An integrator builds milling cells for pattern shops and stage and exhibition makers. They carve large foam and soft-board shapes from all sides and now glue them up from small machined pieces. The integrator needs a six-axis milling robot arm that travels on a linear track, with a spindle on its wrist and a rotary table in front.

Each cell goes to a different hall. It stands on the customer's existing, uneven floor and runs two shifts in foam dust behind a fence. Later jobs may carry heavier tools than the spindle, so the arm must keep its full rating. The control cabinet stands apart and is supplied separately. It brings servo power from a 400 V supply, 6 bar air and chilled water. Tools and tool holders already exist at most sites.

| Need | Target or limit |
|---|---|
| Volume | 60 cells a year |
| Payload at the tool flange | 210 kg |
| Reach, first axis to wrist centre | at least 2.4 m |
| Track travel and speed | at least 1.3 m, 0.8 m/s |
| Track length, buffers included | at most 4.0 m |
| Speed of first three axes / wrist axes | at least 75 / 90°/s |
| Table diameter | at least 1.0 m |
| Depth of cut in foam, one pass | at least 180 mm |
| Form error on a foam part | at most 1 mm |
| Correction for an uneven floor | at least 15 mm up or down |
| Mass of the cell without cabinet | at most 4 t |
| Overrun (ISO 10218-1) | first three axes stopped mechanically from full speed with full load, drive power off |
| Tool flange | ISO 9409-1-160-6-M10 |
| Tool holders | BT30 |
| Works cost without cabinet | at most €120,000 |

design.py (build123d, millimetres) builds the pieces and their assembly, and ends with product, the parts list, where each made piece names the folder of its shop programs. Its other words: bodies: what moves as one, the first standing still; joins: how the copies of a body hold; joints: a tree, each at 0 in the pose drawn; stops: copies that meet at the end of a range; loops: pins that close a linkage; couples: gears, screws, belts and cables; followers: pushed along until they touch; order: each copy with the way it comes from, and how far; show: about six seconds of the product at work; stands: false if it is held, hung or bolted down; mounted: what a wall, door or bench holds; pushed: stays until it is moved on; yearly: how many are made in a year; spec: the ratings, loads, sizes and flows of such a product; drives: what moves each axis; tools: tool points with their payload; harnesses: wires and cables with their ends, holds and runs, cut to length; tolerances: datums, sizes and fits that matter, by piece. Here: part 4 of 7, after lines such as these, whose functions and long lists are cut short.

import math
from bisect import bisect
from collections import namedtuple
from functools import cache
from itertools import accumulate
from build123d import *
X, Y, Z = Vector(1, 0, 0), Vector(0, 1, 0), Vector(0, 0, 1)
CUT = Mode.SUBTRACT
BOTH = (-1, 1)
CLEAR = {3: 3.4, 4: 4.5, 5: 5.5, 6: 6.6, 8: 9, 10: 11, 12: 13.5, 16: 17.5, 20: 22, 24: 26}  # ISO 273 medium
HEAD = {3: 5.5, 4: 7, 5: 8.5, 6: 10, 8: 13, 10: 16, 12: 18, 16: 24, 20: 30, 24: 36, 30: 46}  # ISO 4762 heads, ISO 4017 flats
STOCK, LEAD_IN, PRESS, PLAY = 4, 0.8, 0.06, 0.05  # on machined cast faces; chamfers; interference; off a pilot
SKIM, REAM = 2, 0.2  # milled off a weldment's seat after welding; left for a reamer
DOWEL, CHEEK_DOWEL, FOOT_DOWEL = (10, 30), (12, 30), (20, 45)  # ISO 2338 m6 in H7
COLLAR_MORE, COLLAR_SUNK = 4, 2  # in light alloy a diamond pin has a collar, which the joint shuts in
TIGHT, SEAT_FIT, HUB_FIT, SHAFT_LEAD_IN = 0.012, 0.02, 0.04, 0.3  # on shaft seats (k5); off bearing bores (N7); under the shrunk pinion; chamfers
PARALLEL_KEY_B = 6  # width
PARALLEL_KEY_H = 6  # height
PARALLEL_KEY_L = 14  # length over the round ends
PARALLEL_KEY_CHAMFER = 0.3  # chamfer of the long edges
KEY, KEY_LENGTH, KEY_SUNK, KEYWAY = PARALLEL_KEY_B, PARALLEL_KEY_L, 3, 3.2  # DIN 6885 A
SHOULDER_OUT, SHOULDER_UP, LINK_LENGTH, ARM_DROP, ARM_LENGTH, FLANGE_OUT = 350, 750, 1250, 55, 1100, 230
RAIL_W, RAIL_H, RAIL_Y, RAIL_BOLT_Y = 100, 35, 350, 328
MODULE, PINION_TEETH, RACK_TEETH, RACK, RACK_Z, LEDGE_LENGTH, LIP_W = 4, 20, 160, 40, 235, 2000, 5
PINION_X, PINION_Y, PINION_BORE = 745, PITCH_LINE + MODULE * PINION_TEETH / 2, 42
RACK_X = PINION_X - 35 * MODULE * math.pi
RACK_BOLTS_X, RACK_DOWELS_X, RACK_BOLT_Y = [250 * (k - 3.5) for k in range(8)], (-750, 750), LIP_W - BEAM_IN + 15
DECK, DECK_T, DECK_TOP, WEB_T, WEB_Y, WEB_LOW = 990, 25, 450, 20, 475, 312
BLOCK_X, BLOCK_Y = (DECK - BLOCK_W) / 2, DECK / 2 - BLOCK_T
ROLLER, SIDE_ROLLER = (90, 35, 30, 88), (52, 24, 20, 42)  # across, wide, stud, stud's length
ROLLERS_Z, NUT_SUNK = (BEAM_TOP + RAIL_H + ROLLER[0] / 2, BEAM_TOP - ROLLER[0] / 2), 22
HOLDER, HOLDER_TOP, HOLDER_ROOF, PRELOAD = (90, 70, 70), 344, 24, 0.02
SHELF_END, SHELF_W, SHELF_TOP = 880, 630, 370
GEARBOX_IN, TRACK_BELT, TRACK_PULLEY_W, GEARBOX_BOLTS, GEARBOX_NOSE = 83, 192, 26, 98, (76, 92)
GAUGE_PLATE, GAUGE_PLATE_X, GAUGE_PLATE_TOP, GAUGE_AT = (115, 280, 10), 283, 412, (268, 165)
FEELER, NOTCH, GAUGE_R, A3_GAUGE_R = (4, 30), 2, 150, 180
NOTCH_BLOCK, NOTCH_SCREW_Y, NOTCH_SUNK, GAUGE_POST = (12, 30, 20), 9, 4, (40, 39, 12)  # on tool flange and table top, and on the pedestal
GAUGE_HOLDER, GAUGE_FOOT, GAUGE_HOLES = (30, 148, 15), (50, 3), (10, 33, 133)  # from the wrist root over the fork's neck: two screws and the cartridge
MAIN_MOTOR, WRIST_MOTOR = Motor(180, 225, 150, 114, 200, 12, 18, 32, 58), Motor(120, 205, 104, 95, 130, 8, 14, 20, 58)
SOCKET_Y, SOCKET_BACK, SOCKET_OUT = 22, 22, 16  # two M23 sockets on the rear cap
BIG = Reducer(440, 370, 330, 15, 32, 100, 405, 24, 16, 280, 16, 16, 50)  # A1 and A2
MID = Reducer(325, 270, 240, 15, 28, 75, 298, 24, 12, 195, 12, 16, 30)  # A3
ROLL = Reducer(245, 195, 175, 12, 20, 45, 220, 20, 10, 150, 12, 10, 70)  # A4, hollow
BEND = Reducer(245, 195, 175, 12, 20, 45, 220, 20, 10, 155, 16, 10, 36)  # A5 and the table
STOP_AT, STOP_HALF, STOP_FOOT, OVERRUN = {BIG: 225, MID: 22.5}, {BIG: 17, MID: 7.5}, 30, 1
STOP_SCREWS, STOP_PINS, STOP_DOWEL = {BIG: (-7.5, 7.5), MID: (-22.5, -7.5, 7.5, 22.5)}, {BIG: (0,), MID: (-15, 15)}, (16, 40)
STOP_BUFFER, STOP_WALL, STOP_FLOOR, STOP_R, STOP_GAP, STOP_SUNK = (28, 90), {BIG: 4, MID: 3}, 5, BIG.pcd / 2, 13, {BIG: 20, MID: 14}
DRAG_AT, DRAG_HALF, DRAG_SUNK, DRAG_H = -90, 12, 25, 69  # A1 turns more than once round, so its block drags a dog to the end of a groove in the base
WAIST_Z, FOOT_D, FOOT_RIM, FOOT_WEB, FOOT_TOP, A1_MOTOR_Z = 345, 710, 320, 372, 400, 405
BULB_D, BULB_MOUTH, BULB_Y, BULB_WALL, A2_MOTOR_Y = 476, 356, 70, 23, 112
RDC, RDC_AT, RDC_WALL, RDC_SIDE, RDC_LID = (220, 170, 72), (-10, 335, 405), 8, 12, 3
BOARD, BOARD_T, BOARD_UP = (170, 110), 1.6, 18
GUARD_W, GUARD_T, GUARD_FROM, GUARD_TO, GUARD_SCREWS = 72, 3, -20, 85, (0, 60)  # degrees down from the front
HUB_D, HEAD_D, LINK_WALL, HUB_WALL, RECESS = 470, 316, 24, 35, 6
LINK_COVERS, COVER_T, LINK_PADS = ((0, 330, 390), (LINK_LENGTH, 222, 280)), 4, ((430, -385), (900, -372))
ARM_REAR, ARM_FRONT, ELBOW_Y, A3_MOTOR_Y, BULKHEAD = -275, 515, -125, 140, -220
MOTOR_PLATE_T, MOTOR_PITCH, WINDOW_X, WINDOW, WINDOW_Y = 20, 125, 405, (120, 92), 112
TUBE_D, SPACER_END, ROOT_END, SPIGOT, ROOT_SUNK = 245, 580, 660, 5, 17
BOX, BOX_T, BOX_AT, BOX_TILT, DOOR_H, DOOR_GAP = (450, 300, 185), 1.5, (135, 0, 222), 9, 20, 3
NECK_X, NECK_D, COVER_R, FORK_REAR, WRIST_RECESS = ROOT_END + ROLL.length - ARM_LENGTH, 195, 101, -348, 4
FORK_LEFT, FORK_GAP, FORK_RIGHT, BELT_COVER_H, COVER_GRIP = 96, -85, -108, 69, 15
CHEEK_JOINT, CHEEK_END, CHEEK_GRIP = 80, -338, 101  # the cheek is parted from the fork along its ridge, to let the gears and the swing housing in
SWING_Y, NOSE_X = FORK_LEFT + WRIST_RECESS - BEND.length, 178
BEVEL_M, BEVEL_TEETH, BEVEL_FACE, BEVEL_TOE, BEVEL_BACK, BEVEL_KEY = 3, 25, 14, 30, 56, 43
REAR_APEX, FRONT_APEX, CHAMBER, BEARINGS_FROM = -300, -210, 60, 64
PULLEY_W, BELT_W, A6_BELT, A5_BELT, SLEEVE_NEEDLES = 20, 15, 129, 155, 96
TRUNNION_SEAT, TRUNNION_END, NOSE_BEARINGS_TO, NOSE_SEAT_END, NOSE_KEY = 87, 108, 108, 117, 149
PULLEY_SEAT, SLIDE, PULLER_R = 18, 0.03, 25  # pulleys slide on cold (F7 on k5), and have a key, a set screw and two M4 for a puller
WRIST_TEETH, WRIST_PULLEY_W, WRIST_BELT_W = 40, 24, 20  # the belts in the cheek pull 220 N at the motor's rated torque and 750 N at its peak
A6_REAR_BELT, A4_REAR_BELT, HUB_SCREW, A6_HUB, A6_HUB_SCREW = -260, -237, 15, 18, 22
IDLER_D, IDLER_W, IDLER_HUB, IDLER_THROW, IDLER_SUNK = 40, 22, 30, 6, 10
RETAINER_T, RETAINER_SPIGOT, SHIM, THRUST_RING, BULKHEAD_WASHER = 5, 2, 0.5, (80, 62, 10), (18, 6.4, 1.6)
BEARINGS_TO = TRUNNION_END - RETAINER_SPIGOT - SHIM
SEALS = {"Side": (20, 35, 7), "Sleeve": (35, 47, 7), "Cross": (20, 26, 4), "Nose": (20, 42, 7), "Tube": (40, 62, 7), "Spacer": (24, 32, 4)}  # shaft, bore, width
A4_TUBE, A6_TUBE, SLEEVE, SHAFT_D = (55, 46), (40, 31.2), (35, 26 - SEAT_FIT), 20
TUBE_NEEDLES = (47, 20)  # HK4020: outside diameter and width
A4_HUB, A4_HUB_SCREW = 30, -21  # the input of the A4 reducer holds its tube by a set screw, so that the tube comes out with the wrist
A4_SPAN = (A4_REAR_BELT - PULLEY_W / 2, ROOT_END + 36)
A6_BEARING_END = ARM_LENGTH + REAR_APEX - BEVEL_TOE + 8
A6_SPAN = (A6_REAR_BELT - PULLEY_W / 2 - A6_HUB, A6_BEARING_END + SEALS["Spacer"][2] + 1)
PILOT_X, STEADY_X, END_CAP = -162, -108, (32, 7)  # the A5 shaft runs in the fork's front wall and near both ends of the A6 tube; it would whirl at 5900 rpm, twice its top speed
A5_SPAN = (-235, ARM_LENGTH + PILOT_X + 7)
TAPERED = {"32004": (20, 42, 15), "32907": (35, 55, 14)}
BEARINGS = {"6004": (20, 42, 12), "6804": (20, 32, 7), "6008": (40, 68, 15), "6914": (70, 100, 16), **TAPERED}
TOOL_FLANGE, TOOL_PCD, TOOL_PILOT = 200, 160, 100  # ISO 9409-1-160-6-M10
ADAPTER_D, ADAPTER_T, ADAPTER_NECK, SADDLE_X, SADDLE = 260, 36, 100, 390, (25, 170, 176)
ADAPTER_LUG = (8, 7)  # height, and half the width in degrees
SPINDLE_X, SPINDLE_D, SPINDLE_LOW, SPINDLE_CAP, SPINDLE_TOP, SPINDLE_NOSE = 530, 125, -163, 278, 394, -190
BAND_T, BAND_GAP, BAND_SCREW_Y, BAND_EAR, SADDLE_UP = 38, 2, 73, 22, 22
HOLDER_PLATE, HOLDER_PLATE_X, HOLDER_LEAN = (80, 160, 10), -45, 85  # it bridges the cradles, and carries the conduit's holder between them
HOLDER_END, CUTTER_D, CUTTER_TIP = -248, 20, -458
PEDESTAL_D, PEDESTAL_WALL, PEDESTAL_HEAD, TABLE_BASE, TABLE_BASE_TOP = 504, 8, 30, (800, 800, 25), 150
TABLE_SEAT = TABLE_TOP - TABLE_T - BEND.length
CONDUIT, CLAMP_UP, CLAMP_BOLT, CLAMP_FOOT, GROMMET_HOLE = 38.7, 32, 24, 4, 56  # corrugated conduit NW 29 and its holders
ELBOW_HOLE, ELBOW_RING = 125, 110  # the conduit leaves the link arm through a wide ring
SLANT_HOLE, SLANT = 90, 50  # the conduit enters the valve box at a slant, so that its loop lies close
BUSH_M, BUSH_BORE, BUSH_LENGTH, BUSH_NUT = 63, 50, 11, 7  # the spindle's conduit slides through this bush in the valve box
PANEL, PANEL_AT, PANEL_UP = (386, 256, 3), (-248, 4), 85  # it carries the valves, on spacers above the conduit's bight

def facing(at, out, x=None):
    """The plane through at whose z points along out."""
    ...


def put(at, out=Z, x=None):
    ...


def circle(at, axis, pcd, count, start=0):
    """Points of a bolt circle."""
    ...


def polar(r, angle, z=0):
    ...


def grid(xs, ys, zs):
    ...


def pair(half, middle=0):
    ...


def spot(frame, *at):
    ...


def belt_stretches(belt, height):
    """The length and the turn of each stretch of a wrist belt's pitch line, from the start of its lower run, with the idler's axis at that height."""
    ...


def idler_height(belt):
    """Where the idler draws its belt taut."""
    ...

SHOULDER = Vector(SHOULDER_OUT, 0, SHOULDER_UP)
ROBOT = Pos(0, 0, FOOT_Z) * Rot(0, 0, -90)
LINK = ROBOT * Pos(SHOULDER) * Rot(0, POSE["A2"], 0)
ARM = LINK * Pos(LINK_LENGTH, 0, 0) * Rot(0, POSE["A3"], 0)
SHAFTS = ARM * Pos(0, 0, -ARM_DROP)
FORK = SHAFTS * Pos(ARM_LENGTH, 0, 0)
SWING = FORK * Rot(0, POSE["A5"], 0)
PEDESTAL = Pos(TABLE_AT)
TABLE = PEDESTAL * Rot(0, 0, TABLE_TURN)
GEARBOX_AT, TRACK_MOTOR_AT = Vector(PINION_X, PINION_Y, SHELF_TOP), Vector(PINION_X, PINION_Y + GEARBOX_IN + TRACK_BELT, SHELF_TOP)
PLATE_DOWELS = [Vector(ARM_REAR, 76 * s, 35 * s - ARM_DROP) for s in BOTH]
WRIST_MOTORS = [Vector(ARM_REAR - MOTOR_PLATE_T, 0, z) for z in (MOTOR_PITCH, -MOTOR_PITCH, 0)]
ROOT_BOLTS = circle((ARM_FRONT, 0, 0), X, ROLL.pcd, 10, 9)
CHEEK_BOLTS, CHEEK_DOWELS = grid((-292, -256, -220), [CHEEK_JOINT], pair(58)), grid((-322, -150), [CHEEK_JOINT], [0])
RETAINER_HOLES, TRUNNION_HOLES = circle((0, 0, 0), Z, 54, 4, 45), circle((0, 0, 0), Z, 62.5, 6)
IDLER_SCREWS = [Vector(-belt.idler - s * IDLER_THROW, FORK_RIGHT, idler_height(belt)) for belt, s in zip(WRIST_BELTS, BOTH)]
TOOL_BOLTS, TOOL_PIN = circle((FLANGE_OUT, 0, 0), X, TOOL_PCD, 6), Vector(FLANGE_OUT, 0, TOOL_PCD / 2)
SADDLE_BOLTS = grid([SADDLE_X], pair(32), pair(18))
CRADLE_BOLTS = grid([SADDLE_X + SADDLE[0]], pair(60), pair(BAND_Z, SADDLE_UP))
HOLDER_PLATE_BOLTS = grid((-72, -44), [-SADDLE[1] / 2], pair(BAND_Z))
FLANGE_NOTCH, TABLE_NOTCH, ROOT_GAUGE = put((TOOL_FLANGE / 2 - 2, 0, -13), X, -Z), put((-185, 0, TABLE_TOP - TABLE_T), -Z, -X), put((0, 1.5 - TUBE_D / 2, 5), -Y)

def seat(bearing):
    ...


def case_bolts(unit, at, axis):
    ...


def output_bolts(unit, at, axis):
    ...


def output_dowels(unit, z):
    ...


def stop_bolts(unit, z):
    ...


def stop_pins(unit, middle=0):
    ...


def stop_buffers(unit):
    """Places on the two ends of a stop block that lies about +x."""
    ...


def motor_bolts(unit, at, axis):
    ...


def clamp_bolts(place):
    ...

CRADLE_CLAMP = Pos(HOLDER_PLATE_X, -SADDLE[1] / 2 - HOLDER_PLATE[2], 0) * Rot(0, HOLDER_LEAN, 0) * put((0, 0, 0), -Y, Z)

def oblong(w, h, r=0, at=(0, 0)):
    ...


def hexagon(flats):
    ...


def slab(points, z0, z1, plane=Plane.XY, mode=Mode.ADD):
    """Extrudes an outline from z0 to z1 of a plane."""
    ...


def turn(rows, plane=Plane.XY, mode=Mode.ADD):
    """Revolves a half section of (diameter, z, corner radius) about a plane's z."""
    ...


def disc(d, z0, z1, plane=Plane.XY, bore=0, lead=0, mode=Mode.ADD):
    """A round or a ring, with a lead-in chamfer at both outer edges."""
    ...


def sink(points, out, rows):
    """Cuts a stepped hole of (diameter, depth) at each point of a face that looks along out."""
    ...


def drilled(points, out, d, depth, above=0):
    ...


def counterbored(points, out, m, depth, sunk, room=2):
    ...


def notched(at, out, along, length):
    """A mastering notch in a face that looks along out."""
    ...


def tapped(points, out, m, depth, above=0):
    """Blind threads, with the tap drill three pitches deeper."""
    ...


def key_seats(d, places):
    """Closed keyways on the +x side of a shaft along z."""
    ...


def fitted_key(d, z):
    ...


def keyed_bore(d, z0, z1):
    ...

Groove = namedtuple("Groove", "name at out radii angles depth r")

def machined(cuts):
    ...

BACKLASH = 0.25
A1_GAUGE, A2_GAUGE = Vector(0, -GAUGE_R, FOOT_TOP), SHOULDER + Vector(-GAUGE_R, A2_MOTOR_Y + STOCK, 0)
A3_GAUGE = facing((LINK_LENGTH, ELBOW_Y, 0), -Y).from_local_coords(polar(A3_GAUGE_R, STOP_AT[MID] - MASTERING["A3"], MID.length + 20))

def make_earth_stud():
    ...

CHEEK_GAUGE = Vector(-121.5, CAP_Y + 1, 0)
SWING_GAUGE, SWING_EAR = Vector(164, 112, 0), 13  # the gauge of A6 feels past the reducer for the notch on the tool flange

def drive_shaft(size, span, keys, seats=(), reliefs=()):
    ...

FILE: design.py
A4_KEYS, A6_KEYS, A5_KEYS = (A4_REAR_BELT, ROOT_END + 20), (A6_REAR_BELT, ARM_LENGTH + REAR_APEX - BEVEL_KEY), (A5_SPAN[0] + 14, ARM_LENGTH + FRONT_APEX - BEVEL_KEY)
CROSS_KEYS = (-SWING_Y - 14, A5_BELT)
A4_SEATS = [(TUBE_NEEDLES[0] - SEAT_FIT, A4_SPAN[0], BULKHEAD + TUBE_NEEDLES[1])]  # N6
# Room for the coupling and the rear bearing's way in; then both bearings against shoulders (K6), clear of the bevel gear's hub
A6_SEATS = [(32.1, A6_SPAN[0], STEADY_X), (31.99, STEADY_X, STEADY_X + 7), (31.99, A6_BEARING_END - 7, A6_SPAN[1])]
A5_RELIEFS = [(SHAFT_D - 0.2, *ends) for ends in ((A5_SPAN[0] + 30, STEADY_X - 2), (STEADY_X + 9, A6_BEARING_END - 9), (ARM_LENGTH + FRONT_APEX - BEVEL_TOE, A5_SPAN[1] - 9))]


def make_a4_tube():
    return drive_shaft(A4_TUBE, A4_SPAN, A4_KEYS, A4_SEATS)


def make_a6_tube():
    return drive_shaft(A6_TUBE, A6_SPAN, A6_KEYS, A6_SEATS)


def make_a5_shaft():
    return drive_shaft((SHAFT_D, 0), A5_SPAN, A5_KEYS, reliefs=A5_RELIEFS)


def pulley_end(d, belt):
    """The outline of a shaft of diameter d from its shoulder to its end; the shoulder's chamfer leads the seal's lip on."""
    (shoulder, end), seat_d, c = pair(WRIST_PULLEY_W / 2, belt), PULLEY_SEAT + TIGHT, SHAFT_LEAD_IN
    return [(d, shoulder - (d - SHAFT_D + 2 * c) * 1.5), (SHAFT_D - 2 * c, shoulder), (seat_d, shoulder), (seat_d, end - LEAD_IN), (seat_d - 2 * LEAD_IN, end)]


def make_cross_shaft(stock=0):
    d, start, c = SHAFT_D + TIGHT + stock, -SWING_Y - 28, SHAFT_LEAD_IN
    with BuildPart() as shaft:
        turn([(0, start), (d - 2 * c, start), (d, start + c), *pulley_end(d, A5_BELT), (0, A5_BELT + WRIST_PULLEY_W / 2)])
        for size, z in zip((SHAFT_D, PULLEY_SEAT), CROSS_KEYS):
            key_seats(size, [z])
    return shaft.part


def bevel_shaft(size, bearing, outer, key, stock, stepped=False):
    """From the bevel pair's apex: gear seat, two bearings against a collar, the seal's land, and a keyed end. stock is left on the seats for grinding."""
    d, w, end, c = size[0] + TIGHT + stock, BEARINGS[bearing][2], key + WRIST_PULLEY_W / 2, LEAD_IN + stock / 2
    with BuildPart() as shaft:
        turn([(size[1], BEVEL_TOE), (d - 2 * c, BEVEL_TOE), (d, BEVEL_TOE + c), *(pulley_end(d, key) if stepped else [(d, end - c), (d - 2 * c, end)]), (size[1], end)])
        disc(size[0] + 5, BEARINGS_FROM + w, outer - w, bore=size[1])
        key_seats(size[0], [BEVEL_KEY])
        key_seats(PULLEY_SEAT if stepped else size[0], [key])
    return shaft.part


def make_long_bevel_shaft(stock=0):
    return bevel_shaft((SHAFT_D, 0), "32004", BEARINGS_TO, A5_BELT, stock, True)


def make_short_bevel_shaft(stock=0):
    return bevel_shaft((SHAFT_D, 0), "32004", BEARINGS_TO, A6_BELT, stock, True)


def make_nose_bevel_shaft(stock=0):
    return bevel_shaft((SHAFT_D, 0), "6004", NOSE_BEARINGS_TO, NOSE_KEY, stock)


def make_bevel_sleeve(stock=0):
    return bevel_shaft((SLEEVE[0], SLEEVE[1] - stock), "32907", BEARINGS_TO, A6_BELT, stock)


# The bevel pairs push their shafts apart; these pieces take that thrust into the housings.

def retainer(d, bearing, seal, holes, m):
    """Its spigot centres it in the bearings' bore and bears on the shim behind the outer cup; its own bore takes the shaft seal."""
    spigot, bore, c = seat(bearing) - PLAY, SEALS[seal][1], SHAFT_LEAD_IN
    with BuildPart() as cap:
        turn([(bore, -RETAINER_SPIGOT), (spigot - 2 * c, -RETAINER_SPIGOT), (spigot, c - RETAINER_SPIGOT), (spigot, 0), (d, 0), (d, RETAINER_T), (bore + 2 * c, RETAINER_T), (bore, RETAINER_T - 2 * c)])
        drilled(holes, -Z, CLEAR[m], RETAINER_T)
    return cap.part


def make_side_retainer():
    return retainer(64, "32004", "Side", RETAINER_HOLES, 4)


def make_sleeve_retainer():
    return retainer(BEARINGS["6914"][0] - 0.5, "32907", "Sleeve", TRUNNION_HOLES, 3)


def make_thrust_ring():
    """Centred in the fork's neck; it carries the seal of the A6 tube."""
    d, bore, t = THRUST_RING
    return make_washer(d - PLAY, bore, t)


def make_tube_spacer():
    return make_washer(A6_TUBE[0] + 6, A6_TUBE[0] + 0.1, REAR_APEX - BEVEL_BACK - NECK_X - THRUST_RING[2] - BEARINGS["6008"][2])


SPACER_BORE = SHAFT_D + 0.08


def make_shaft_spacer(stock=0):
    """Bonded tight on the A5 shaft; the seal in the A6 tube slips over its chamfer and runs on it. stock is left on both diameters for grinding."""
    with BuildPart() as spacer:
        disc(SEALS["Spacer"][0] + stock, 0, ARM_LENGTH + FRONT_APEX - BEVEL_BACK - A6_BEARING_END, bore=SPACER_BORE - stock, lead=LEAD_IN + stock / 2)
    return spacer.part


def gear_spacer(d):
    """Between a bevel gear's back and the inner ring behind it; its length sets the backlash."""
    return make_washer(d + 5, d + 0.1, BEARINGS_FROM - BEVEL_BACK)


def make_gear_spacer():
    return gear_spacer(SHAFT_D)


def make_sleeve_spacer():
    return gear_spacer(SLEEVE[0])


IDLER_SPAN = pair(IDLER_W / 2, A6_BELT + FORK_RIGHT)


def make_idler_hub():
    """Turns about its screw, which lies off centre toward -y."""
    low, top = IDLER_SPAN
    with BuildPart() as hub:
        disc(IDLER_HUB, 0, top)
        disc(IDLER_HUB + 3, low + 4, top - 4)
        counterbored([(0, -IDLER_THROW, top)], Z, 8, top, IDLER_SUNK)
        slab([(x, y + IDLER_THROW + 1) for x, y in hexagon(5)], top - 5, top, mode=CUT)
    return hub.part


def make_idler_ring():
    low, top = IDLER_SPAN
    with BuildPart() as ring:
        disc(IDLER_D, low, top, bore=IDLER_HUB + 0.5, lead=0.5)
        disc(IDLER_HUB + 3.1, low + 3.95, top - 3.95, mode=CUT)
    return ring.part


def make_coupling():
    with BuildPart() as coupling:
        disc(31, A6_REAR_BELT - PULLEY_W / 2, A5_SPAN[0] + 28, lead=LEAD_IN)
        keyed_bore(SHAFT_D, A6_REAR_BELT - PULLEY_W / 2, A5_SPAN[0] + 28)
    return coupling.part


@cache
def make_bevel_gear(bore):
    """A mitre gear with its apex at the origin, a tooth on +x and its hub toward +z. Warmed to 140 C, it slips on to its shaft, and shrinks tight."""
    r, angle, s = BEVEL_M * BEVEL_TEETH / 2, math.radians(20), math.sqrt(0.5)
    cone = r / s
    toe, base = 1 - BEVEL_FACE / cone, cone * math.cos(angle)
    half = lambda q: (BEVEL_M * math.pi / 2 - BACKLASH) / (2 * cone) + math.tan(angle) - angle - math.tan(math.acos(min(base / q, 1))) + math.acos(min(base / q, 1))
    flank = [(q * math.cos(half(q)) - cone, q * math.sin(half(q))) for q in (cone + k * BEVEL_M for k in (-1.5, -1, -0.5, 0, 0.5, 1))]
    heel = [Vector(r + h * s, side * w, r - h * s) for side in BOTH for h, w in flank[::-side]]
    tooth = Solid.make_loft([Wire.make_polygon([p * k for p in heel]) for k in (0.995, toe)], True)
    root_d, root_z = 2 * (r - 1.25 * BEVEL_M * s), r + 1.25 * BEVEL_M * s
    with BuildPart() as gear:
        turn([(0, root_z * toe), (root_d * toe, root_z * toe), (root_d, root_z), (root_d - 6, root_z + 4), (bore + 18, root_z + 4), (bore + 18, BEVEL_BACK), (0, BEVEL_BACK)])
        with PolarLocations(0, BEVEL_TEETH):
            add(tooth)
        keyed_bore(bore, 0, BEVEL_BACK)
    return gear.part


@cache
def make_pulley(pitch, teeth, bore, hub=0, width=PULLEY_W, flanged=True, screw=None, pulled=False):
    """An HTD pulley, centred on z = 0. The belt slides on over a plain one. Its set screw lies at z = screw."""
    r = pitch * teeth / (2 * math.pi) - 0.11 * pitch
    with BuildPart() as pulley:
        with BuildSketch():
            Circle(r)
            with PolarLocations(r - 0.08 * pitch, teeth, 90):
                Circle(0.32 * pitch, mode=CUT)
        extrude(amount=width / 2, both=True)
        for z in (-width / 2, width / 2 - 1.5) * flanged:
            disc(2 * r + 7, z, z + 1.5)
        if hub:
            disc(bore + 20, 0, width / 2 + hub)
        keyed_bore(bore, -width / 2, width / 2 + hub)
        if screw is not None:
            drilled([Z * screw], -Y, 6, r + 1)
        if pulled:
            tapped(puller_holes(width / 2 + hub), Z, 4, 10)
    return pulley.part


def puller_holes(z):
    return circle(Z * z, Z, 2 * PULLER_R, 2, -45)


def make_wrist_pulley(shaft, flanged):
    return make_pulley(5, WRIST_TEETH, shaft + SLIDE, 0, WRIST_PULLEY_W, flanged, 0, True)


def make_a4_tube_pulley():
    """Its hub runs in the bulkhead's bearing and stays in the arm; the greased end of the A4 tube plugs into it with its key."""
    (bore, _, w), shoulder = BEARINGS["6914"], BULKHEAD - A4_REAR_BELT
    with BuildPart() as pulley:
        add(make_pulley(5, 48, A4_TUBE[0] + SLIDE))
        disc(bore + 6, PULLEY_W / 2, shoulder)
        disc(bore + TIGHT, PULLEY_W / 2, shoulder + w, lead=SHAFT_LEAD_IN)
        keyed_bore(A4_TUBE[0] + SLIDE, PULLEY_W / 2, shoulder + w)
        sink([Z * (shoulder + w)], Z, [(A4_TUBE[0] + 4, 0), (A4_TUBE[0], 4)])
    return pulley.part


@cache
def make_belt(pitch, teeth, centres, width=BELT_W):
    """An HTD belt round two like pulleys, the first at the origin and the second along x."""
    r = pitch * teeth / (2 * math.pi) - 0.11 * pitch
    q = r - 0.08 * pitch
    run = [polar(q, 90 + 360 * k / teeth) for k in range(teeth // 2)] + [Vector(pitch * k, -q) for k in range(round(centres / pitch))]
    with BuildPart() as belt:
        with BuildSketch():
            with Locations((centres / 2, 0)):
                SlotCenterToCenter(centres, 2 * r + 0.7 * pitch)
                SlotCenterToCenter(centres, 2 * r, mode=CUT)
            with Locations(run + [X * centres - p for p in run]):
                Circle(0.29 * pitch)
        extrude(amount=width / 2, both=True)
    return belt.part


def belt_point(stretches, run, inward):
    """The point so far along a wrist belt's pitch line, and so far inside it."""
    at, way = Vector(0, -5 * WRIST_TEETH / (2 * math.pi)), 0
    for length, bend in stretches:
        part = max(0, min(run, length))
        half = bend * part / length / 2
        at, way, run = at + polar(2 * length / bend * math.sin(half) if bend else part, math.degrees(way + half)), way + 2 * half, run - length
    return at + polar(inward, math.degrees(way) + 90)


def make_wrist_belt(size):
    """An HTD 5M belt round two like pulleys, the first at the origin, with its upper run bent in by the idler."""
    stretches = belt_stretches(size, idler_height(size))
    marks = [0, *accumulate(length for length, _ in stretches)]
    with BuildPart() as belt:
        with BuildSketch():
            for inward, mode in ((-1.2, Mode.ADD), (0.55, CUT)):
                with BuildLine():
                    for start, stop, (_, bend) in zip(marks, marks[1:], stretches):
                        a, middle, b = (belt_point(stretches, run, inward) for run in (start, (start + stop) / 2, stop % marks[-1]))
                        ThreePointArc(a, middle, b) if bend else Line(a, b)
                make_face(mode=mode)
            with Locations([belt_point(stretches, run, 0.95) for run in range(0, size.length, 5)]):
                Circle(1.45)
        extrude(amount=WRIST_BELT_W / 2, both=True)
    return belt.part


# ---------------------------------------------------------------- spindle and its mount

ADAPTER_CUTS = [Groove("rim", (0, 0, ADAPTER_T - 5), -Z, (ADAPTER_D / 2, ADAPTER_D / 2 + 20), pair(90 - ADAPTER_LUG[1], a), ADAPTER_T - 5, 8) for a in (0, 180)]


def adapter_blank():
    end, d, rim = SADDLE_X - FLANGE_OUT, TOOL_PILOT - PLAY, ADAPTER_D + 2 * ADAPTER_LUG[0]
    with BuildPart() as adapter:
        turn([(0, -6), (d - 2, -6), (d, -5), (d, 0), (rim - 6, 0), (rim, 3), (rim, ADAPTER_T - 10), (rim - 8, ADAPTER_T - 6), (ADAPTER_D - 40, ADAPTER_T - 6), (ADAPTER_D - 52, ADAPTER_T),
              (ADAPTER_NECK, ADAPTER_T, 10), (ADAPTER_NECK, end - 1), (ADAPTER_NECK - 2, end), (0, end)])
    return adapter.part


def make_spindle_adapter():
    """A lug stands on the rim above and below."""
    end = SADDLE_X - FLANGE_OUT
    with BuildPart() as adapter:
        add(adapter_blank())
        machined(ADAPTER_CUTS)
        counterbored([(p.Y, p.Z, ADAPTER_T) for p in TOOL_BOLTS], Z, 10, ADAPTER_T, 11)
        drilled([(TOOL_PIN.Y, TOOL_PIN.Z, ADAPTER_T)], Z, 10, ADAPTER_T)
        tapped([(p.Y, p.Z, end) for p in SADDLE_BOLTS], Z, 10, 24)
    return adapter.part


def make_saddle_plate():
    t, w, h = SADDLE
    with BuildPart() as plate:
        slab(oblong(w, h, at=(0, SADDLE_UP)), 0, t)
        counterbored([(p.Y, p.Z, t) for p in SADDLE_BOLTS], Z, 10, t, 11)
        counterbored([(p.Y, p.Z, 0) for p in CRADLE_BOLTS], -Z, 10, t, 11)
    return plate.part


def make_cradle():
    """About the spindle's axis."""
    back = SADDLE_X + SADDLE[0] - SPINDLE_X
    with BuildPart() as cradle:
        slab(oblong(-back - BAND_GAP, SADDLE[1], at=((back - BAND_GAP) / 2, 0)), *pair(BAND_T / 2))
        disc(SPINDLE_D, *pair(BAND_T / 2), mode=CUT)
        tapped([(back, p.Y, 0) for p in CRADLE_BOLTS[::2]], -X, 10, 24)
        tapped(grid([-BAND_GAP], pair(BAND_SCREW_Y), [0]), X, 8, 22)
        tapped([(p.X, p.Y, 0) for p in HOLDER_PLATE_BOLTS[::2]], -Y, 6, 12)
    return cradle.part


def make_holder_plate():
    w, h, t = HOLDER_PLATE
    with BuildPart() as plate:
        slab(oblong(w, h, 8, (HOLDER_PLATE_X, 0)), 0, t)
        drilled([(p.X, p.Z) for p in HOLDER_PLATE_BOLTS], -Z, CLEAR[6], t)
        drilled([(p.X, p.Z) for p in clamp_bolts(CRADLE_CLAMP)], -Z, 6, t)
    return plate.part


def make_clamp_band():
    a = SADDLE[1] / 2
    with BuildPart() as band:
        slab([(BAND_GAP, -a), (36, -a, 12), (80, -36, 50), (80, 36, 50), (36, a, 12), (BAND_GAP, a)], *pair(BAND_T / 2))
        disc(SPINDLE_D, *pair(BAND_T / 2), mode=CUT)
        counterbored(grid([70], pair(BAND_SCREW_Y), [0]), X, 8, 70, 70 - BAND_GAP - BAND_EAR)
    return band.part


FITTINGS = [polar(44, a, SPINDLE_TOP) for a in (150, 90, -30, -150)]
SPINDLE_GLAND, SENSOR_GLAND, TAPER = Vector(0, 0, SPINDLE_TOP), polar(44, 30, SPINDLE_TOP), 48
NOSE_FITTING = polar(SPINDLE_D / 2 + 27, 35, SPINDLE_LOW + 28)


def make_spindle_body():
    with BuildPart() as body:
        turn([(64, SPINDLE_LOW), (SPINDLE_D - 4, SPINDLE_LOW), (SPINDLE_D, SPINDLE_LOW + 2), (SPINDLE_D, SPINDLE_CAP), (0, SPINDLE_CAP), (0, 251), (40.1, 251), (40.1, 180.05), (62, 180.05), (62, -60.05),
              (45.1, -60.05), (45.1, SPINDLE_LOW + 4), (64, SPINDLE_LOW + 4)])
        disc(14, -29, 0, facing(NOSE_FITTING, polar(1, 35), Z))
        disc(15, -9, 20, facing(NOSE_FITTING, Z), lead=1.5)  # elbow for the sealing air
    return body.part


def make_spindle_cap():
    with BuildPart() as cap:
        turn([(0, SPINDLE_CAP), (SPINDLE_D, SPINDLE_CAP), (SPINDLE_D, SPINDLE_TOP, 4), (0, SPINDLE_TOP)])
        for p, d in [(p, 13) for p in FITTINGS] + [(SPINDLE_GLAND, 24), (SENSOR_GLAND, 12)]:
            slab(hexagon(d + 2), 0, 8, facing(p, Z))
            disc(d, 7, 20, facing(p, Z), lead=1)
    return cap.part


def make_spindle_shaft():
    with BuildPart() as shaft:  # the nose is a 7:24 taper of size 30
        turn([(31.75, SPINDLE_NOSE), (63, SPINDLE_NOSE, 2), (63, SPINDLE_LOW + 3), (45, SPINDLE_LOW + 3), (45, -60), (60, -60), (60, 180), (40, 180), (40, 250), (0, 250),
              (0, SPINDLE_NOSE + TAPER + 50), (17.75, SPINDLE_NOSE + TAPER + 50), (17.75, SPINDLE_NOSE + TAPER)])
    return shaft.part


def make_spindle_gripper():
    """The drawbar's spring collet, shut behind the head of the pull stud."""
    with BuildPart() as gripper:
        turn([(7, 12), (13, 12), (15, 16), (15, 44), (17.75, 44), (17.75, 50), (0, 50), (0, 44), (11.2, 44), (11.2, 18.1), (7, 16)])
        for size in ((1, 20), (20, 1)):
            slab(oblong(*size), 12, 42, mode=CUT)
    return gripper.part


def make_pull_stud():
    with BuildPart() as stud:  # MAS 403 P30T-1
        shank(12, 20)
        turn([(0, 0), (16.5, 0), (16.5, 5), (7, 5), (7, 16), (11, 18), (11, 21), (8, 23), (0, 23)])
    return stud.part


def make_tool_holder():
    z = SPINDLE_NOSE
    with BuildPart() as holder:  # BT30 with an ER32 nut
        turn([(0, z + TAPER), (17.75, z + TAPER), (31.75, z), (31.75, z - 2), (46, z - 2), (46, z - 9), (39, z - 11), (39, z - 15), (46, z - 17), (46, z - 22), (38, z - 22), (38, z - 32), (50, z - 32),
              (50, HOLDER_END + 6), (40, HOLDER_END), (CUTTER_D - TIGHT, HOLDER_END), (CUTTER_D - TIGHT, z - 10), (0, z - 10)])
        tapped([Z * (z + TAPER)], Z, 12, 24)
    return holder.part


def make_cutter():
    with BuildPart() as cutter:
        with BuildSketch(Plane.XY.offset(CUTTER_TIP), mode=Mode.PRIVATE) as flutes:
            Circle(CUTTER_D / 2 - 0.05)
            with PolarLocations(CUTTER_D / 2, 3):
                Circle(5, mode=CUT)
        add(Solid.extrude_linear_with_rotation(flutes.sketch.face(), (0, 0, CUTTER_TIP), (0, 0, HOLDER_END - CUTTER_TIP - 12), 540))
        disc(CUTTER_D, HOLDER_END - 12, SPINDLE_NOSE - 10)
    return cutter.part


# ---------------------------------------------------------------- bought drives and standard parts

@cache
def make_motor_case(m):
    a, notch, body = m.side / 2, m.pcd / math.sqrt(8) - HEAD[m.screw] / 2 - 2, 2 * SOCKET_BACK - m.length
    fluted = [(x * c - y * s, x * s + y * c, 3) for c, s in ((1, 0), (0, 1), (-1, 0), (0, -1)) for x, y in ((a, notch - 8), (notch + 2, notch + 2), (notch - 8, a))]
    with BuildPart() as case:
        slab(oblong(m.side, m.side, m.side / 10), -m.flange, 0)
        slab([(x * 0.97, y * 0.97, r) for x, y, r in fluted], body, -m.flange)
        for z0, z1 in ((body, body + 38), (-m.flange - 22, -m.flange)):  # end shields
            slab(fluted, z0, z1)
        turn([(0, -m.length + 2), (m.cap / 4, -m.length + 2), (m.cap / 4, -m.length), (m.cap, -m.length, 8), (m.cap, body), (0, body)])
        disc(m.pilot - PLAY, -1, 4, lead=LEAD_IN)
        for y in pair(SOCKET_Y):
            disc(26, 0, m.cap / 2 + SOCKET_OUT, facing((0, y, SOCKET_BACK - m.length), X))
        sink([(0, 0, 4)], Z, [(m.shaft + 0.1, 0), (m.shaft + 0.1, 28), (0.8 * m.side, 28), (0.8 * m.side, -body - 6), (m.shaft + 0.1, -body - 6), (m.shaft + 0.1, 14 - body), (56, 14 - body), (56, m.length - 4)])
        drilled(motor_bolts(m, (0, 0, 0), Z), Z, CLEAR[m.screw], m.flange)
    return case.part


@cache
def make_motor_stator(m):
    end, d = 2 * SOCKET_BACK - m.length + 44, 0.8 * m.side
    with BuildPart() as stator:  # laminations between two winding heads
        turn([(0.62 * d, -40), (0.68 * d, -40), (0.68 * d, -26, 4), (0.94 * d, -26, 4), (0.94 * d, -40), (d, -40), (d, end + 14), (0.94 * d, end + 14), (0.94 * d, end, 4), (0.68 * d, end, 4), (0.68 * d, end + 14), (0.62 * d, end + 14)])
    return stator.part


@cache
def make_motor_brake(m):
    end = 2 * SOCKET_BACK - m.length + 10
    with BuildPart() as brake:
        disc(0.8 * m.side, end, end + 30, bore=m.shaft + 12, lead=2)
    return brake.part


@cache
def make_motor_resolver(m):
    with BuildPart() as resolver:
        disc(56, 14 - m.length, 34 - m.length, bore=m.shaft + 1)
    return resolver.part


@cache
def make_motor_rotor(m):
    end = 2 * SOCKET_BACK - m.length + 10
    with BuildPart() as rotor:
        disc(m.shaft, 12 - m.length, m.reach, lead=LEAD_IN)
        disc(m.shaft + 10, end + 0.05, -24.05)
        disc(0.48 * m.side, end + 48, -40)
        fitted_key(m.shaft, m.reach - 17)
    return rotor.part


def pilot(d):
    return d - (3 * PLAY if d > 300 else PLAY)


@cache
def make_reducer_case(u):
    """The pin ring, with the outer races of the two main bearings."""
    race, spigot = u.output - 14, pilot(u.body)
    with BuildPart() as case:
        turn([(u.output + 1, -u.pilot), (u.body - 2, -u.pilot), (spigot, 1 - u.pilot), (spigot, 0), (u.d, 0), (u.d, u.flange, 1), (u.body, u.flange), (u.body, u.length - 8, 1), (u.output + 1, u.length - 8),
              (u.output + 1, u.length - 28.05), (race + 0.1, u.length - 28.05), (race + 0.1, -1.95), (u.output + 1, -1.95)])
        disc(u.body, -6, -2, bore=u.body - 4.8, mode=CUT)  # O-ring groove
        drilled(case_bolts(u, (0, 0, 0), Z), -Z, CLEAR[u.screw], u.flange)
        for a in GUARD_SCREWS * (u is BIG):
            tapped([polar(u.d / 2, -a, u.flange / 2)], polar(1, -a), 6, 12)
        if u in STOP_AT:
            drilled(stop_pins(u, STOP_AT[u]), Z, STOP_DOWEL[0], STOP_DOWEL[1] / 2)
        if u is BEND:  # for the gauge in the cheek
            notched((-u.d / 2, 0, u.flange), Z, X, 7)
    return case.part


@cache
def make_reducer_output(u):
    with BuildPart() as output:
        disc(pilot(u.output), -u.pilot, u.length, bore=u.bore + 0.1, lead=LEAD_IN)
        disc(u.output, -2, u.length - 28, bore=u.output - 14, mode=CUT)
        disc(u.bore + 9, 4.95, 15.05, mode=CUT)
        if u is BIG:
            notched((0, GAUGE_R, -u.pilot), -Z, Y, 12)
        if u is BEND:
            drilled(output_dowels(u, u.length), Z, DOWEL[0], 19)
        if u is ROLL:
            drilled(output_bolts(u, (0, 0, u.length), Z), Z, CLEAR[u.out_screw] - 0.5, u.length + u.pilot)
        else:
            tapped(output_bolts(u, (0, 0, u.length), Z), Z, u.out_screw, 2 * u.out_screw)
    return output.part


@cache
def make_reducer_input(u, shaft, mouth, depth, screw=None):
    """The input shaft, with a keyed socket whose mouth is at z = mouth. A set screw may lie at z = screw."""
    with BuildPart() as part:
        disc(u.bore, mouth, u.length - 6)
        disc(u.bore + 8, 5, 15)
        if shaft + 14 > u.bore:
            disc(shaft + 16, mouth, mouth + depth + 8)
        keyed_bore(shaft, mouth, mouth + depth)
        if screw is not None:
            drilled([Z * screw], -Y, 6, u.bore)
    return part.part


@cache
def make_o_ring(u):
    with BuildPart() as ring:
        Torus((u.body - 2.4) / 2, 1.5)
    return ring.part


@cache
def make_inner_ring(name):
    bore, d, w = BEARINGS[name]
    land, balls = bore + 0.3 * (d - bore), bore + 0.8 * (d - bore)
    with BuildPart() as ring:  # with its balls
        turn([(bore, 0, 0.3), (land, 0), (land, 0.25 * w), (balls, 0.25 * w), (balls, 0.75 * w), (land, 0.75 * w), (land, w), (bore, w, 0.3)])
    return ring.part


@cache
def make_outer_ring(name):
    bore, d, w = BEARINGS[name]
    land, race = bore + 0.7 * (d - bore), bore + 0.8 * (d - bore) + 0.06
    with BuildPart() as ring:
        turn([(d, 0, 0.3), (d, w, 0.3), (land, w), (land, 0.75 * w + 0.03), (race, 0.75 * w + 0.03), (race, 0.25 * w - 0.03), (land, 0.25 * w - 0.03), (land, 0)])
    return ring.part


def raceway(name, z):
    """The diameter of a tapered bearing's outer raceway, z from the back of its cup."""
    bore, d, w = TAPERED[name]
    return bore + (0.6 + 0.3 * z / w) * (d - bore)


@cache
def make_bearing_cone(name):
    bore, d, w = TAPERED[name]
    land, rib = bore + 0.3 * (d - bore), bore + 0.5 * (d - bore)
    with BuildPart() as cone:  # with its rollers
        turn([(bore, 0, 0.3), (land, 0), (land, 1), *((raceway(name, z) - 0.06, z) for z in (1, w - 3)), (rib, w - 3), (rib, w), (bore, w, 0.3)])
    return cone.part


@cache
def make_bearing_cup(name):
    _, d, w = TAPERED[name]
    with BuildPart() as cup:
        turn([(d, 0, 0.3), (d, w - 3, 0.3), *((raceway(name, z), z) for z in (w - 3, 0))])
    return cup.part


@cache
def make_shaft_seal(name):
    """Its lip and its open side look toward the grease, at z = 0."""
    shaft, d, w = SEALS[name]
    lip, web, case = (shaft + share * (d - shaft) for share in (0.3, 0.4, 0.7))
    with BuildPart() as seal:
        turn([(d + 0.1, 0), (d + 0.1, w), (shaft + 1, w), (shaft - 0.1, 0.3 * w), (lip, 0.2 * w), (web, 0.7 * w), (case, 0.7 * w), (case, 0)])
    return seal.part


def make_needle_bearing(bore, d, w):
    with BuildPart() as bearing:
        disc(d, 0, w, bore=bore + TIGHT + 0.04, lead=0.4)
    return bearing.part


def make_parallel_key_key():
    with BuildPart() as key:
        with BuildSketch():
            SlotOverall(PARALLEL_KEY_L, PARALLEL_KEY_B)
        extrude(amount=PARALLEL_KEY_H)
        chamfer(key.faces().sort_by(Axis.Z)[0].edges() + key.faces().sort_by(Axis.Z)[-1].edges(), PARALLEL_KEY_CHAMFER)
    return key.part


def shank(m, length):
    turn([(0, 0), (m, 0), (m, 0.5 - length), (m - 1, -length), (0, -length)])


@cache
def make_cap_screw(m, length):
    with BuildPart() as screw:
        shank(m, length)
        turn([(0, 0), (HEAD[m], 0), (HEAD[m], 0.9 * m), (HEAD[m] - 0.2 * m, m), (0, m)])
        slab(hexagon(0.82 * m), 0.45 * m, m, mode=CUT)
    return screw.part


@cache
def make_button_screw(m, length):
    d = {3: 5.7, 4: 7.6, 5: 9.5, 6: 10.5, 8: 14}[m]
    with BuildPart() as screw:
        shank(m, length)
        turn([(0, 0), (d, 0), (d, 0.1 * m), (0.8 * d, 0.38 * m), (0.75 * m, 0.55 * m), (0, 0.55 * m)])
        slab(hexagon(0.62 * m), 0.2 * m, m, mode=CUT)
    return screw.part


@cache
def make_set_screw(m, length):
    with BuildPart() as screw:
        shank(m, length)
        slab(hexagon(m / 2), -0.6 * m, 0, mode=CUT)
    return screw.part


@cache
def make_washer(d, bore, t):
    with BuildPart() as washer:
        disc(d, 0, t, bore=bore)
    return washer.part


@cache
def make_hex_bolt(m, length, flange=0):
    with BuildPart() as bolt:
        shank(m, length)
        slab(hexagon(HEAD[m]), 0, 0.625 * m + 4 * bool(flange))
        if flange:
            turn([(0, 0), (flange, 0), (flange, 2), (HEAD[m] - 1, 4.5), (0, 4.5)])
    return bolt.part


@cache
def make_nut(m, h):
    with BuildPart() as nut:
        slab(hexagon(HEAD[m]), 0, h)
        disc(1.2 * HEAD[m], 0, h, bore=m, lead=0.11 * HEAD[m], mode=Mode.INTERSECT)
    return nut.part


@cache
def make_rod(d, z0, z1):
    with BuildPart() as rod:
        disc(d, z0, z1, lead=0.5)
    return rod.part


@cache
def make_diamond_pin(d, length, collar=False):
    """Round and p6 where it is pressed in; its head, g6 beyond an undercut, bears only across x, the line to its fellow dowel."""
    shank, head, half = d + 0.024, d - 0.01, length / 2
    with BuildPart() as pin:
        turn([(0, -half), (d - 1, -half), (shank, 1 - half), (shank, 0), (d - 1, 0), (d - 1, 1), (head, 1), (head, half - 1), (head - 1, half), (0, half)])
        if collar:
            disc(d + COLLAR_MORE, -COLLAR_SUNK, -0.2)
        for s in BOTH:
            slab([(s * 0.1 * d, -0.55 * d), (s * 0.4 * d, 0), (s * 0.1 * d, 0.55 * d), (s * d, 0.55 * d), (s * d, -0.55 * d)], 0, length, mode=CUT)
    return pin.part


@cache
def make_standoff():
    with BuildPart() as standoff:
        shank(3, 6)
        slab(hexagon(5.5), 0, BOARD_UP - RDC_WALL)
        drilled([(0, 0, BOARD_UP - RDC_WALL)], Z, 3, 7)
    return standoff.part


@cache
def make_screw_plug(m, head):
    with BuildPart() as plug:
        shank(m, 12)
        disc(head, 0, 6, lead=1)
        slab(hexagon(m / 2), -2, 6, mode=CUT)
    return plug.part


@cache
def make_gauge_cartridge():
    with BuildPart() as gauge:
        shank(12, 10)
        slab(hexagon(24), 0, 8)
        turn([(0, 8), (20, 8), (20, 24, 4), (0, 24)])
        turn([(0, 0), (FEELER[0], 0), (FEELER[0], 3 - FEELER[1]), (0.5, -FEELER[1]), (0, -FEELER[1])])
    return gauge.part


@cache
def make_conduit_holder():
    with BuildPart() as holder:
        slab(oblong(2 * CLAMP_BOLT + 16, CONDUIT, 5), 0, CLAMP_FOOT)
        slab(oblong(CONDUIT, CLAMP_UP, at=(0, CLAMP_UP / 2)), -15, 15, Plane.YZ)
        disc(CONDUIT + 14, -15, 15, facing((0, 0, CLAMP_UP), X))
        disc(CONDUIT, -15, 15, facing((0, 0, CLAMP_UP), X), mode=CUT)
        drilled(clamp_bolts(Pos()), -Z, CLEAR[6], CLAMP_FOOT)
    return holder.part


def make_conduit_bush():
    with BuildPart() as bush:
        turn([(BUSH_BORE, 10, 6), (BUSH_M + 7, 10, 3), (BUSH_M + 7, 0), (BUSH_M, 0), (BUSH_M, -BUSH_LENGTH), (BUSH_BORE, -BUSH_LENGTH, 5)])
    return bush.part


def make_bush_nut():
    with BuildPart() as nut:
        slab(hexagon(75), 0, BUSH_NUT)
        disc(BUSH_M, 0, BUSH_NUT, mode=CUT)
    return nut.part


@cache
def make_panel_spacer():
    with BuildPart() as spacer:
        disc(12, 0, PANEL_UP)
        for z, out in ((0, -Z), (PANEL_UP, Z)):
            drilled([Z * z], out, 6, 15)
    return spacer.part


@cache
def make_grommet(hole, wall, bore, offset=0):
    """About its bore; the middle of its hole lies offset along x."""
    with BuildPart() as grommet:
        turn([(0, 12), (hole + 10, 12, 4), (hole + 10, 0), (hole, 0), (hole, -wall), (hole + 3, -wall), (hole - 2, -wall - 5), (0, -wall - 5)], facing(X * offset, Z))
        disc(bore, -wall - 5, 12, mode=CUT)
    return grommet.part


def make_glide_ring():
    bore, hole, wall = ELBOW_RING, ELBOW_HOLE, COVER_T
    with BuildPart() as ring:
        turn([(bore, 5, 6), (hole + 10, 5, 3), (hole + 10, 0), (hole, 0), (hole, -wall), (hole + 3, -wall), (hole - 2, -wall - 5), (bore, -wall - 5, 6)])
    return ring.part


def make_box_grommet():
    """Its bore and snout lean toward x."""
    way, hole, wall = Plane(Rot(0, SLANT, 0)), SLANT_HOLE, BOX_T
    with BuildPart() as grommet:
        disc(CONDUIT + 10, -32, 36, way, lead=2)
        split(bisect_by=Plane.XY)
        turn([(0, 6), (hole + 10, 6, 3), (hole + 10, 0), (hole, 0), (hole, -wall), (hole + 3, -wall), (hole - 2, -wall - 4), (0, -wall - 4)])
        disc(CONDUIT, -45, 36, way, mode=CUT)
    return grommet.part


@cache
def make_panel_socket():
    with BuildPart() as socket:
        shank(16, RDC_SIDE)
        slab(hexagon(22), 0, 5)
        disc(18, 4, 20, lead=1)
    return socket.part


VALVE_ISLAND, COUPLER, COUPLER_SOCKET_Z = (70, 84, 66), (56, 44, 80), 60


def unit_foot():
    slab(oblong(116, 30, 3), 0, 5)
    drilled(grid(pair(50), [0], [0]), -Z, CLEAR[5], 5)


def make_valve_island():
    length, w, h = VALVE_ISLAND
    with BuildPart() as island:
        unit_foot()
        slab(oblong(length - 2, w - 2), 4, h - 1)
        for k in range(4):
            slab(oblong(length, w / 4 - 1, 1, (0, w * (k - 1.5) / 4)), 4, h)
    return island.part


def make_power_coupler():
    """Two sealed sockets wired through. Their earth contacts are bonded to the case, and so to the stud on its top."""
    length, w, h = COUPLER
    with BuildPart() as coupler:
        unit_foot()
        slab(oblong(length, w, 5), 4, h)
        disc(26, *pair(length / 2 + SOCKET_OUT), facing(Z * COUPLER_SOCKET_Z, X))
        add(Pos(0, 0, h) * make_earth_stud())
    return coupler.part


# ---------------------------------------------------------------- places

def on(frame, points, out, lift=0):
    """Places for screws whose heads bear lift above the points."""
    return [frame * put(Vector(p) + out * lift, out) for p in points]


def both_sides(places, x=0):
    """Each place, and its twin turned half round the upright through x."""
    return [Pos(x, 0, 0) * Rot(0, 0, a) * Pos(-x, 0, 0) * at for a in (0, 180) for at in places]


def stop_place(unit, frame):
    return frame * Rot(0, 0, STOP_AT[unit])

def case_heads(unit, *places):
    """The screws of a case, but for those that go through its stop block."""
    taken = [spot(stop_place(unit, Pos()), p) for p in stop_bolts(unit, unit.flange)] if unit in STOP_AT else []
    return [at for frame in places for at in on(frame, [p for p in case_bolts(unit, (0, 0, unit.flange), Z) if all((p - q).length > 1 for q in taken)], Z)]


def stop_heads(unit, *places):
    return [at for frame in places for at in on(stop_place(unit, frame), stop_bolts(unit, unit.length - STOP_GAP - STOP_SUNK[unit]), Z)]


def output_heads(unit, grip, *places):
    return [at for frame in places for at in on(frame, output_bolts(unit, (0, 0, unit.length + grip), Z), Z)]


def motor_heads(unit, *places):
    return [at for frame in places for at in on(frame, motor_bolts(unit, (0, 0, -unit.flange), Z), -Z)]


FLOOR, ORIGIN = Pos(), (0, 0, 0)
ROLLER_PLACES = both_sides([put((x, -BLOCK_Y, z), -Y) for x in pair(BLOCK_X) for z in ROLLERS_Z])
HOLDER_PLACES = both_sides([Pos(x, PRELOAD - RAIL_Y - (RAIL_W + SIDE_ROLLER[0]) / 2, HOLDER_TOP) * Rot(0, 0, 180) for x in pair((DECK + HOLDER[0]) / 2)])
LOCK_SCREWS = [put(at.position + Vector(s * (SIDE_ROLLER[2] / 2 + 40), 0, -HOLDER_ROOF / 2), X * s) for at, s in zip(HOLDER_PLACES, (-1, 1, 1, -1))]
TRACK_BELT_Z = SHELF_TOP - 44
TRACK_PULLEYS = [Pos(PINION_X, PINION_Y + GEARBOX_IN, TRACK_BELT_Z), Pos(PINION_X, TRACK_MOTOR_AT.Y, TRACK_BELT_Z) * Rot(0, 0, 180)]
A1_GEAR, A2_GEAR, A3_GEAR = ROBOT * put((0, 0, WAIST_Z), -Z), ROBOT * put(SHOULDER + Y * BULB_Y, -Y), ARM * put((0, ELBOW_Y, 0), -Y)
A1_CASE = A1_GEAR * Rot(0, 0, 180 - DRAG_AT - STOP_AT[BIG])  # its stop block stands opposite the drag dog
STOPS = [(BIG, A1_CASE), (BIG, A2_GEAR), (MID, A3_GEAR)]
A2_OUTPUT, A3_OUTPUT, A5_OUTPUT = LINK * put((0, BULB_Y, 0), -Y), LINK * put((LINK_LENGTH, ELBOW_Y, 0), -Y), FORK * put((0, SWING_Y, 0), Y)
A4_GEAR, A5_GEAR, A6_GEAR = SHAFTS * put((ROOT_END, 0, 0), X), SWING * put((0, SWING_Y, 0), Y), SWING * put((NOSE_X, 0, 0), X)
LINK_WASHERS = output_heads(BIG, HUB_WALL, A2_OUTPUT) + output_heads(MID, HUB_WALL, A3_OUTPUT)
STOP_BUFFERS = [stop_place(unit, frame) * at for unit, frame in STOPS for at in stop_buffers(unit)]
ROOT_WASHERS, CHEEK_WASHERS = on(SHAFTS, ROOT_BOLTS, X, ROOT_END - ARM_FRONT - ROOT_SUNK), on(FORK, CHEEK_BOLTS, -Y, CHEEK_GRIP)
TABLE_GEAR, TABLE_OUTPUT = PEDESTAL * Pos(0, 0, TABLE_SEAT), TABLE * Pos(0, 0, TABLE_SEAT)
NOTCH_BLOCKS, A4_HOLDER = [SWING * put((FLANGE_OUT, 0, 0), X) * FLANGE_NOTCH, TABLE * TABLE_NOTCH], SHAFTS * put((SPACER_END, 0, 0), X) * ROOT_GAUGE
TABLE_POST = TABLE_GEAR * put((TABLE_NOTCH.position.X - FEELER[1] - 15, 0, SKIM + GAUGE_POST[1] - GAUGE_POST[2]), -X, -Y)
GAUGES = [put((GAUGE_AT[0], -WEB_Y - GAUGE_PLATE[2], GAUGE_AT[1]), -Y), FORK * put(CHEEK_GAUGE, Y), SWING * put(SWING_GAUGE, -X, Z), ROBOT * put(A1_GAUGE), ROBOT * put(A2_GAUGE, Y),
          LINK * put(A3_GAUGE, -Y), A4_HOLDER * Pos(0, GAUGE_HOLES[2], GAUGE_HOLDER[2]), TABLE_POST]
MAIN_MOTORS = [put(TRACK_MOTOR_AT, -Z, -X), ROBOT * put((0, 0, A1_MOTOR_Z), -Z, -X), ROBOT * put(SHOULDER + Y * A2_MOTOR_Y, -Y, -Z)]
ELBOW_MOTOR = ARM * put((0, A3_MOTOR_Y, 0), -Y, -X)
SMALL_MOTORS = [*(SHAFTS * put(p, X) for p in WRIST_MOTORS), TABLE_GEAR * Pos(0, 0, -PEDESTAL_HEAD)]
SMALL_ROTORS = [at * Rot(0, 0, 180) for at in SMALL_MOTORS[:3]] + SMALL_MOTORS[3:]
MOTOR_PULLEYS = [SHAFTS * put((x, 0, s * MOTOR_PITCH), X * -s, -Y) for x, s in ((A4_REAR_BELT, 1), (A6_REAR_BELT, -1))]
TUBES, CROSS = SHAFTS * put(ORIGIN, X, -Y), FORK * put(ORIGIN, -Y)
A5_SIDE, A6_SIDE, A6_SLEEVE, A6_NOSE = FORK * put((FRONT_APEX, 0, 0), -Y), FORK * put((REAR_APEX, 0, 0), -Y), SWING * put(ORIGIN, -Y), SWING * put(ORIGIN, X)
WRIST_PULLEYS = [at * Pos(0, 0, z) for at, z in ((A5_SIDE, A5_BELT), (A6_SIDE, A6_BELT), (CROSS, A5_BELT), (A6_SLEEVE, A6_BELT))]
A6_PULLEY, A4_INPUT = SHAFTS * put((A6_REAR_BELT, 0, 0), -X, -Y), A4_GEAR * Rot(0, 0, 180)
SET_SCREWS = [at * put((0, d / 2 + 10, z), Y) for places, d, z in ((TRACK_PULLEYS, MAIN_MOTOR.shaft, 0), (MOTOR_PULLEYS, SHAFT_D, HUB_SCREW), (WRIST_PULLEYS[:3], PULLEY_SEAT, 0),
                                                                   (WRIST_PULLEYS[3:], SLEEVE[0], 0), ([A6_PULLEY], A6_TUBE[0], A6_HUB_SCREW), ([A4_INPUT], A4_TUBE[0], A4_HUB_SCREW)) for at in places]
STEPPED = (SHAFT_D, PULLEY_SEAT)
KEY_PLACES = [at * put((d / 2 - KEY_SUNK, 0, z), X, Z) for at, sizes, keys in (
    (TUBES, [A4_TUBE[0]] * 2, A4_KEYS), (TUBES, [A6_TUBE[0]] * 2, A6_KEYS), (TUBES, [SHAFT_D] * 2, A5_KEYS), (A5_SIDE, STEPPED, (BEVEL_KEY, A5_BELT)), (A6_SIDE, STEPPED, (BEVEL_KEY, A6_BELT)),
    (CROSS, STEPPED, CROSS_KEYS), (A6_SLEEVE, [SLEEVE[0]] * 2, (BEVEL_KEY, A6_BELT)), (A6_NOSE, [SHAFT_D] * 2, (BEVEL_KEY, NOSE_KEY))) for d, z in zip(sizes, keys)]
FACE_TO_FACE = [put(Z * BEARINGS_FROM), put(Z * BEARINGS_TO, -Z)]
BEARING_PLACES = {"32004": [at * ring for at in (A5_SIDE, A6_SIDE) for ring in FACE_TO_FACE], "32907": [A6_SLEEVE * ring for ring in FACE_TO_FACE],
                  "6004": [A6_NOSE * Pos(0, 0, z) for z in (BEARINGS_FROM, NOSE_BEARINGS_TO - 12)], "6914": [CROSS * Pos(0, 0, TRUNNION_SEAT), TUBES * Pos(0, 0, BULKHEAD)],
                  "6008": [TUBES * Pos(0, 0, ARM_LENGTH + NECK_X + THRUST_RING[2])], "6804": [TUBES * Pos(0, 0, z) for z in (A6_BEARING_END - 7, STEADY_X, ARM_LENGTH + PILOT_X)]}
SEAL_PLACES = {"Side": [at * Pos(0, 0, BEARINGS_TO + SHIM) for at in (A5_SIDE, A6_SIDE)], "Sleeve": [A6_SLEEVE * Pos(0, 0, BEARINGS_TO + SHIM)],
               "Cross": [A6_SLEEVE * Pos(0, 0, SLEEVE_NEEDLES + 17)], "Nose": [A6_NOSE * Pos(0, 0, NOSE_BEARINGS_TO + 1)],
               "Tube": [FORK * put(X * (NECK_X + THRUST_RING[2] - 1), -X)], "Spacer": [SHAFTS * put(X * A6_SPAN[1], -X)]}
IDLERS = [FORK * put(p - Y * lift, -Y, Z * -s) * Pos(0, IDLER_THROW, 0) for p, lift, s in zip(IDLER_SCREWS, (0, A5_BELT - A6_BELT), BOTH)]
SADDLE_AT = A6_NOSE * Pos(0, 0, SADDLE_X)
DOWELS = [*on(SWING, [TOOL_PIN], X, -15), *on(FLOOR, grid([RACK_X + x for x in RACK_DOWELS_X], [RACK_BOLT_Y], [RACK_Z]), Z, -15), *on(ARM, PLATE_DOWELS[:1], X, -15),
          *on(TABLE_OUTPUT, output_dowels(BEND, BEND.length)[:1], Z, -18)]
PLATE_DIAMOND, TABLE_DIAMOND, STOP_DIAMOND, CHEEK_DIAMOND = (frame * put(b, out, a - b) for frame, (a, b), out in (
    (ARM, PLATE_DOWELS, -X), (TABLE_OUTPUT, output_dowels(BEND, BEND.length - 3), Z), (A3_GEAR, stop_pins(MID, STOP_AT[MID]), Z), (FORK, CHEEK_DOWELS, Y)))
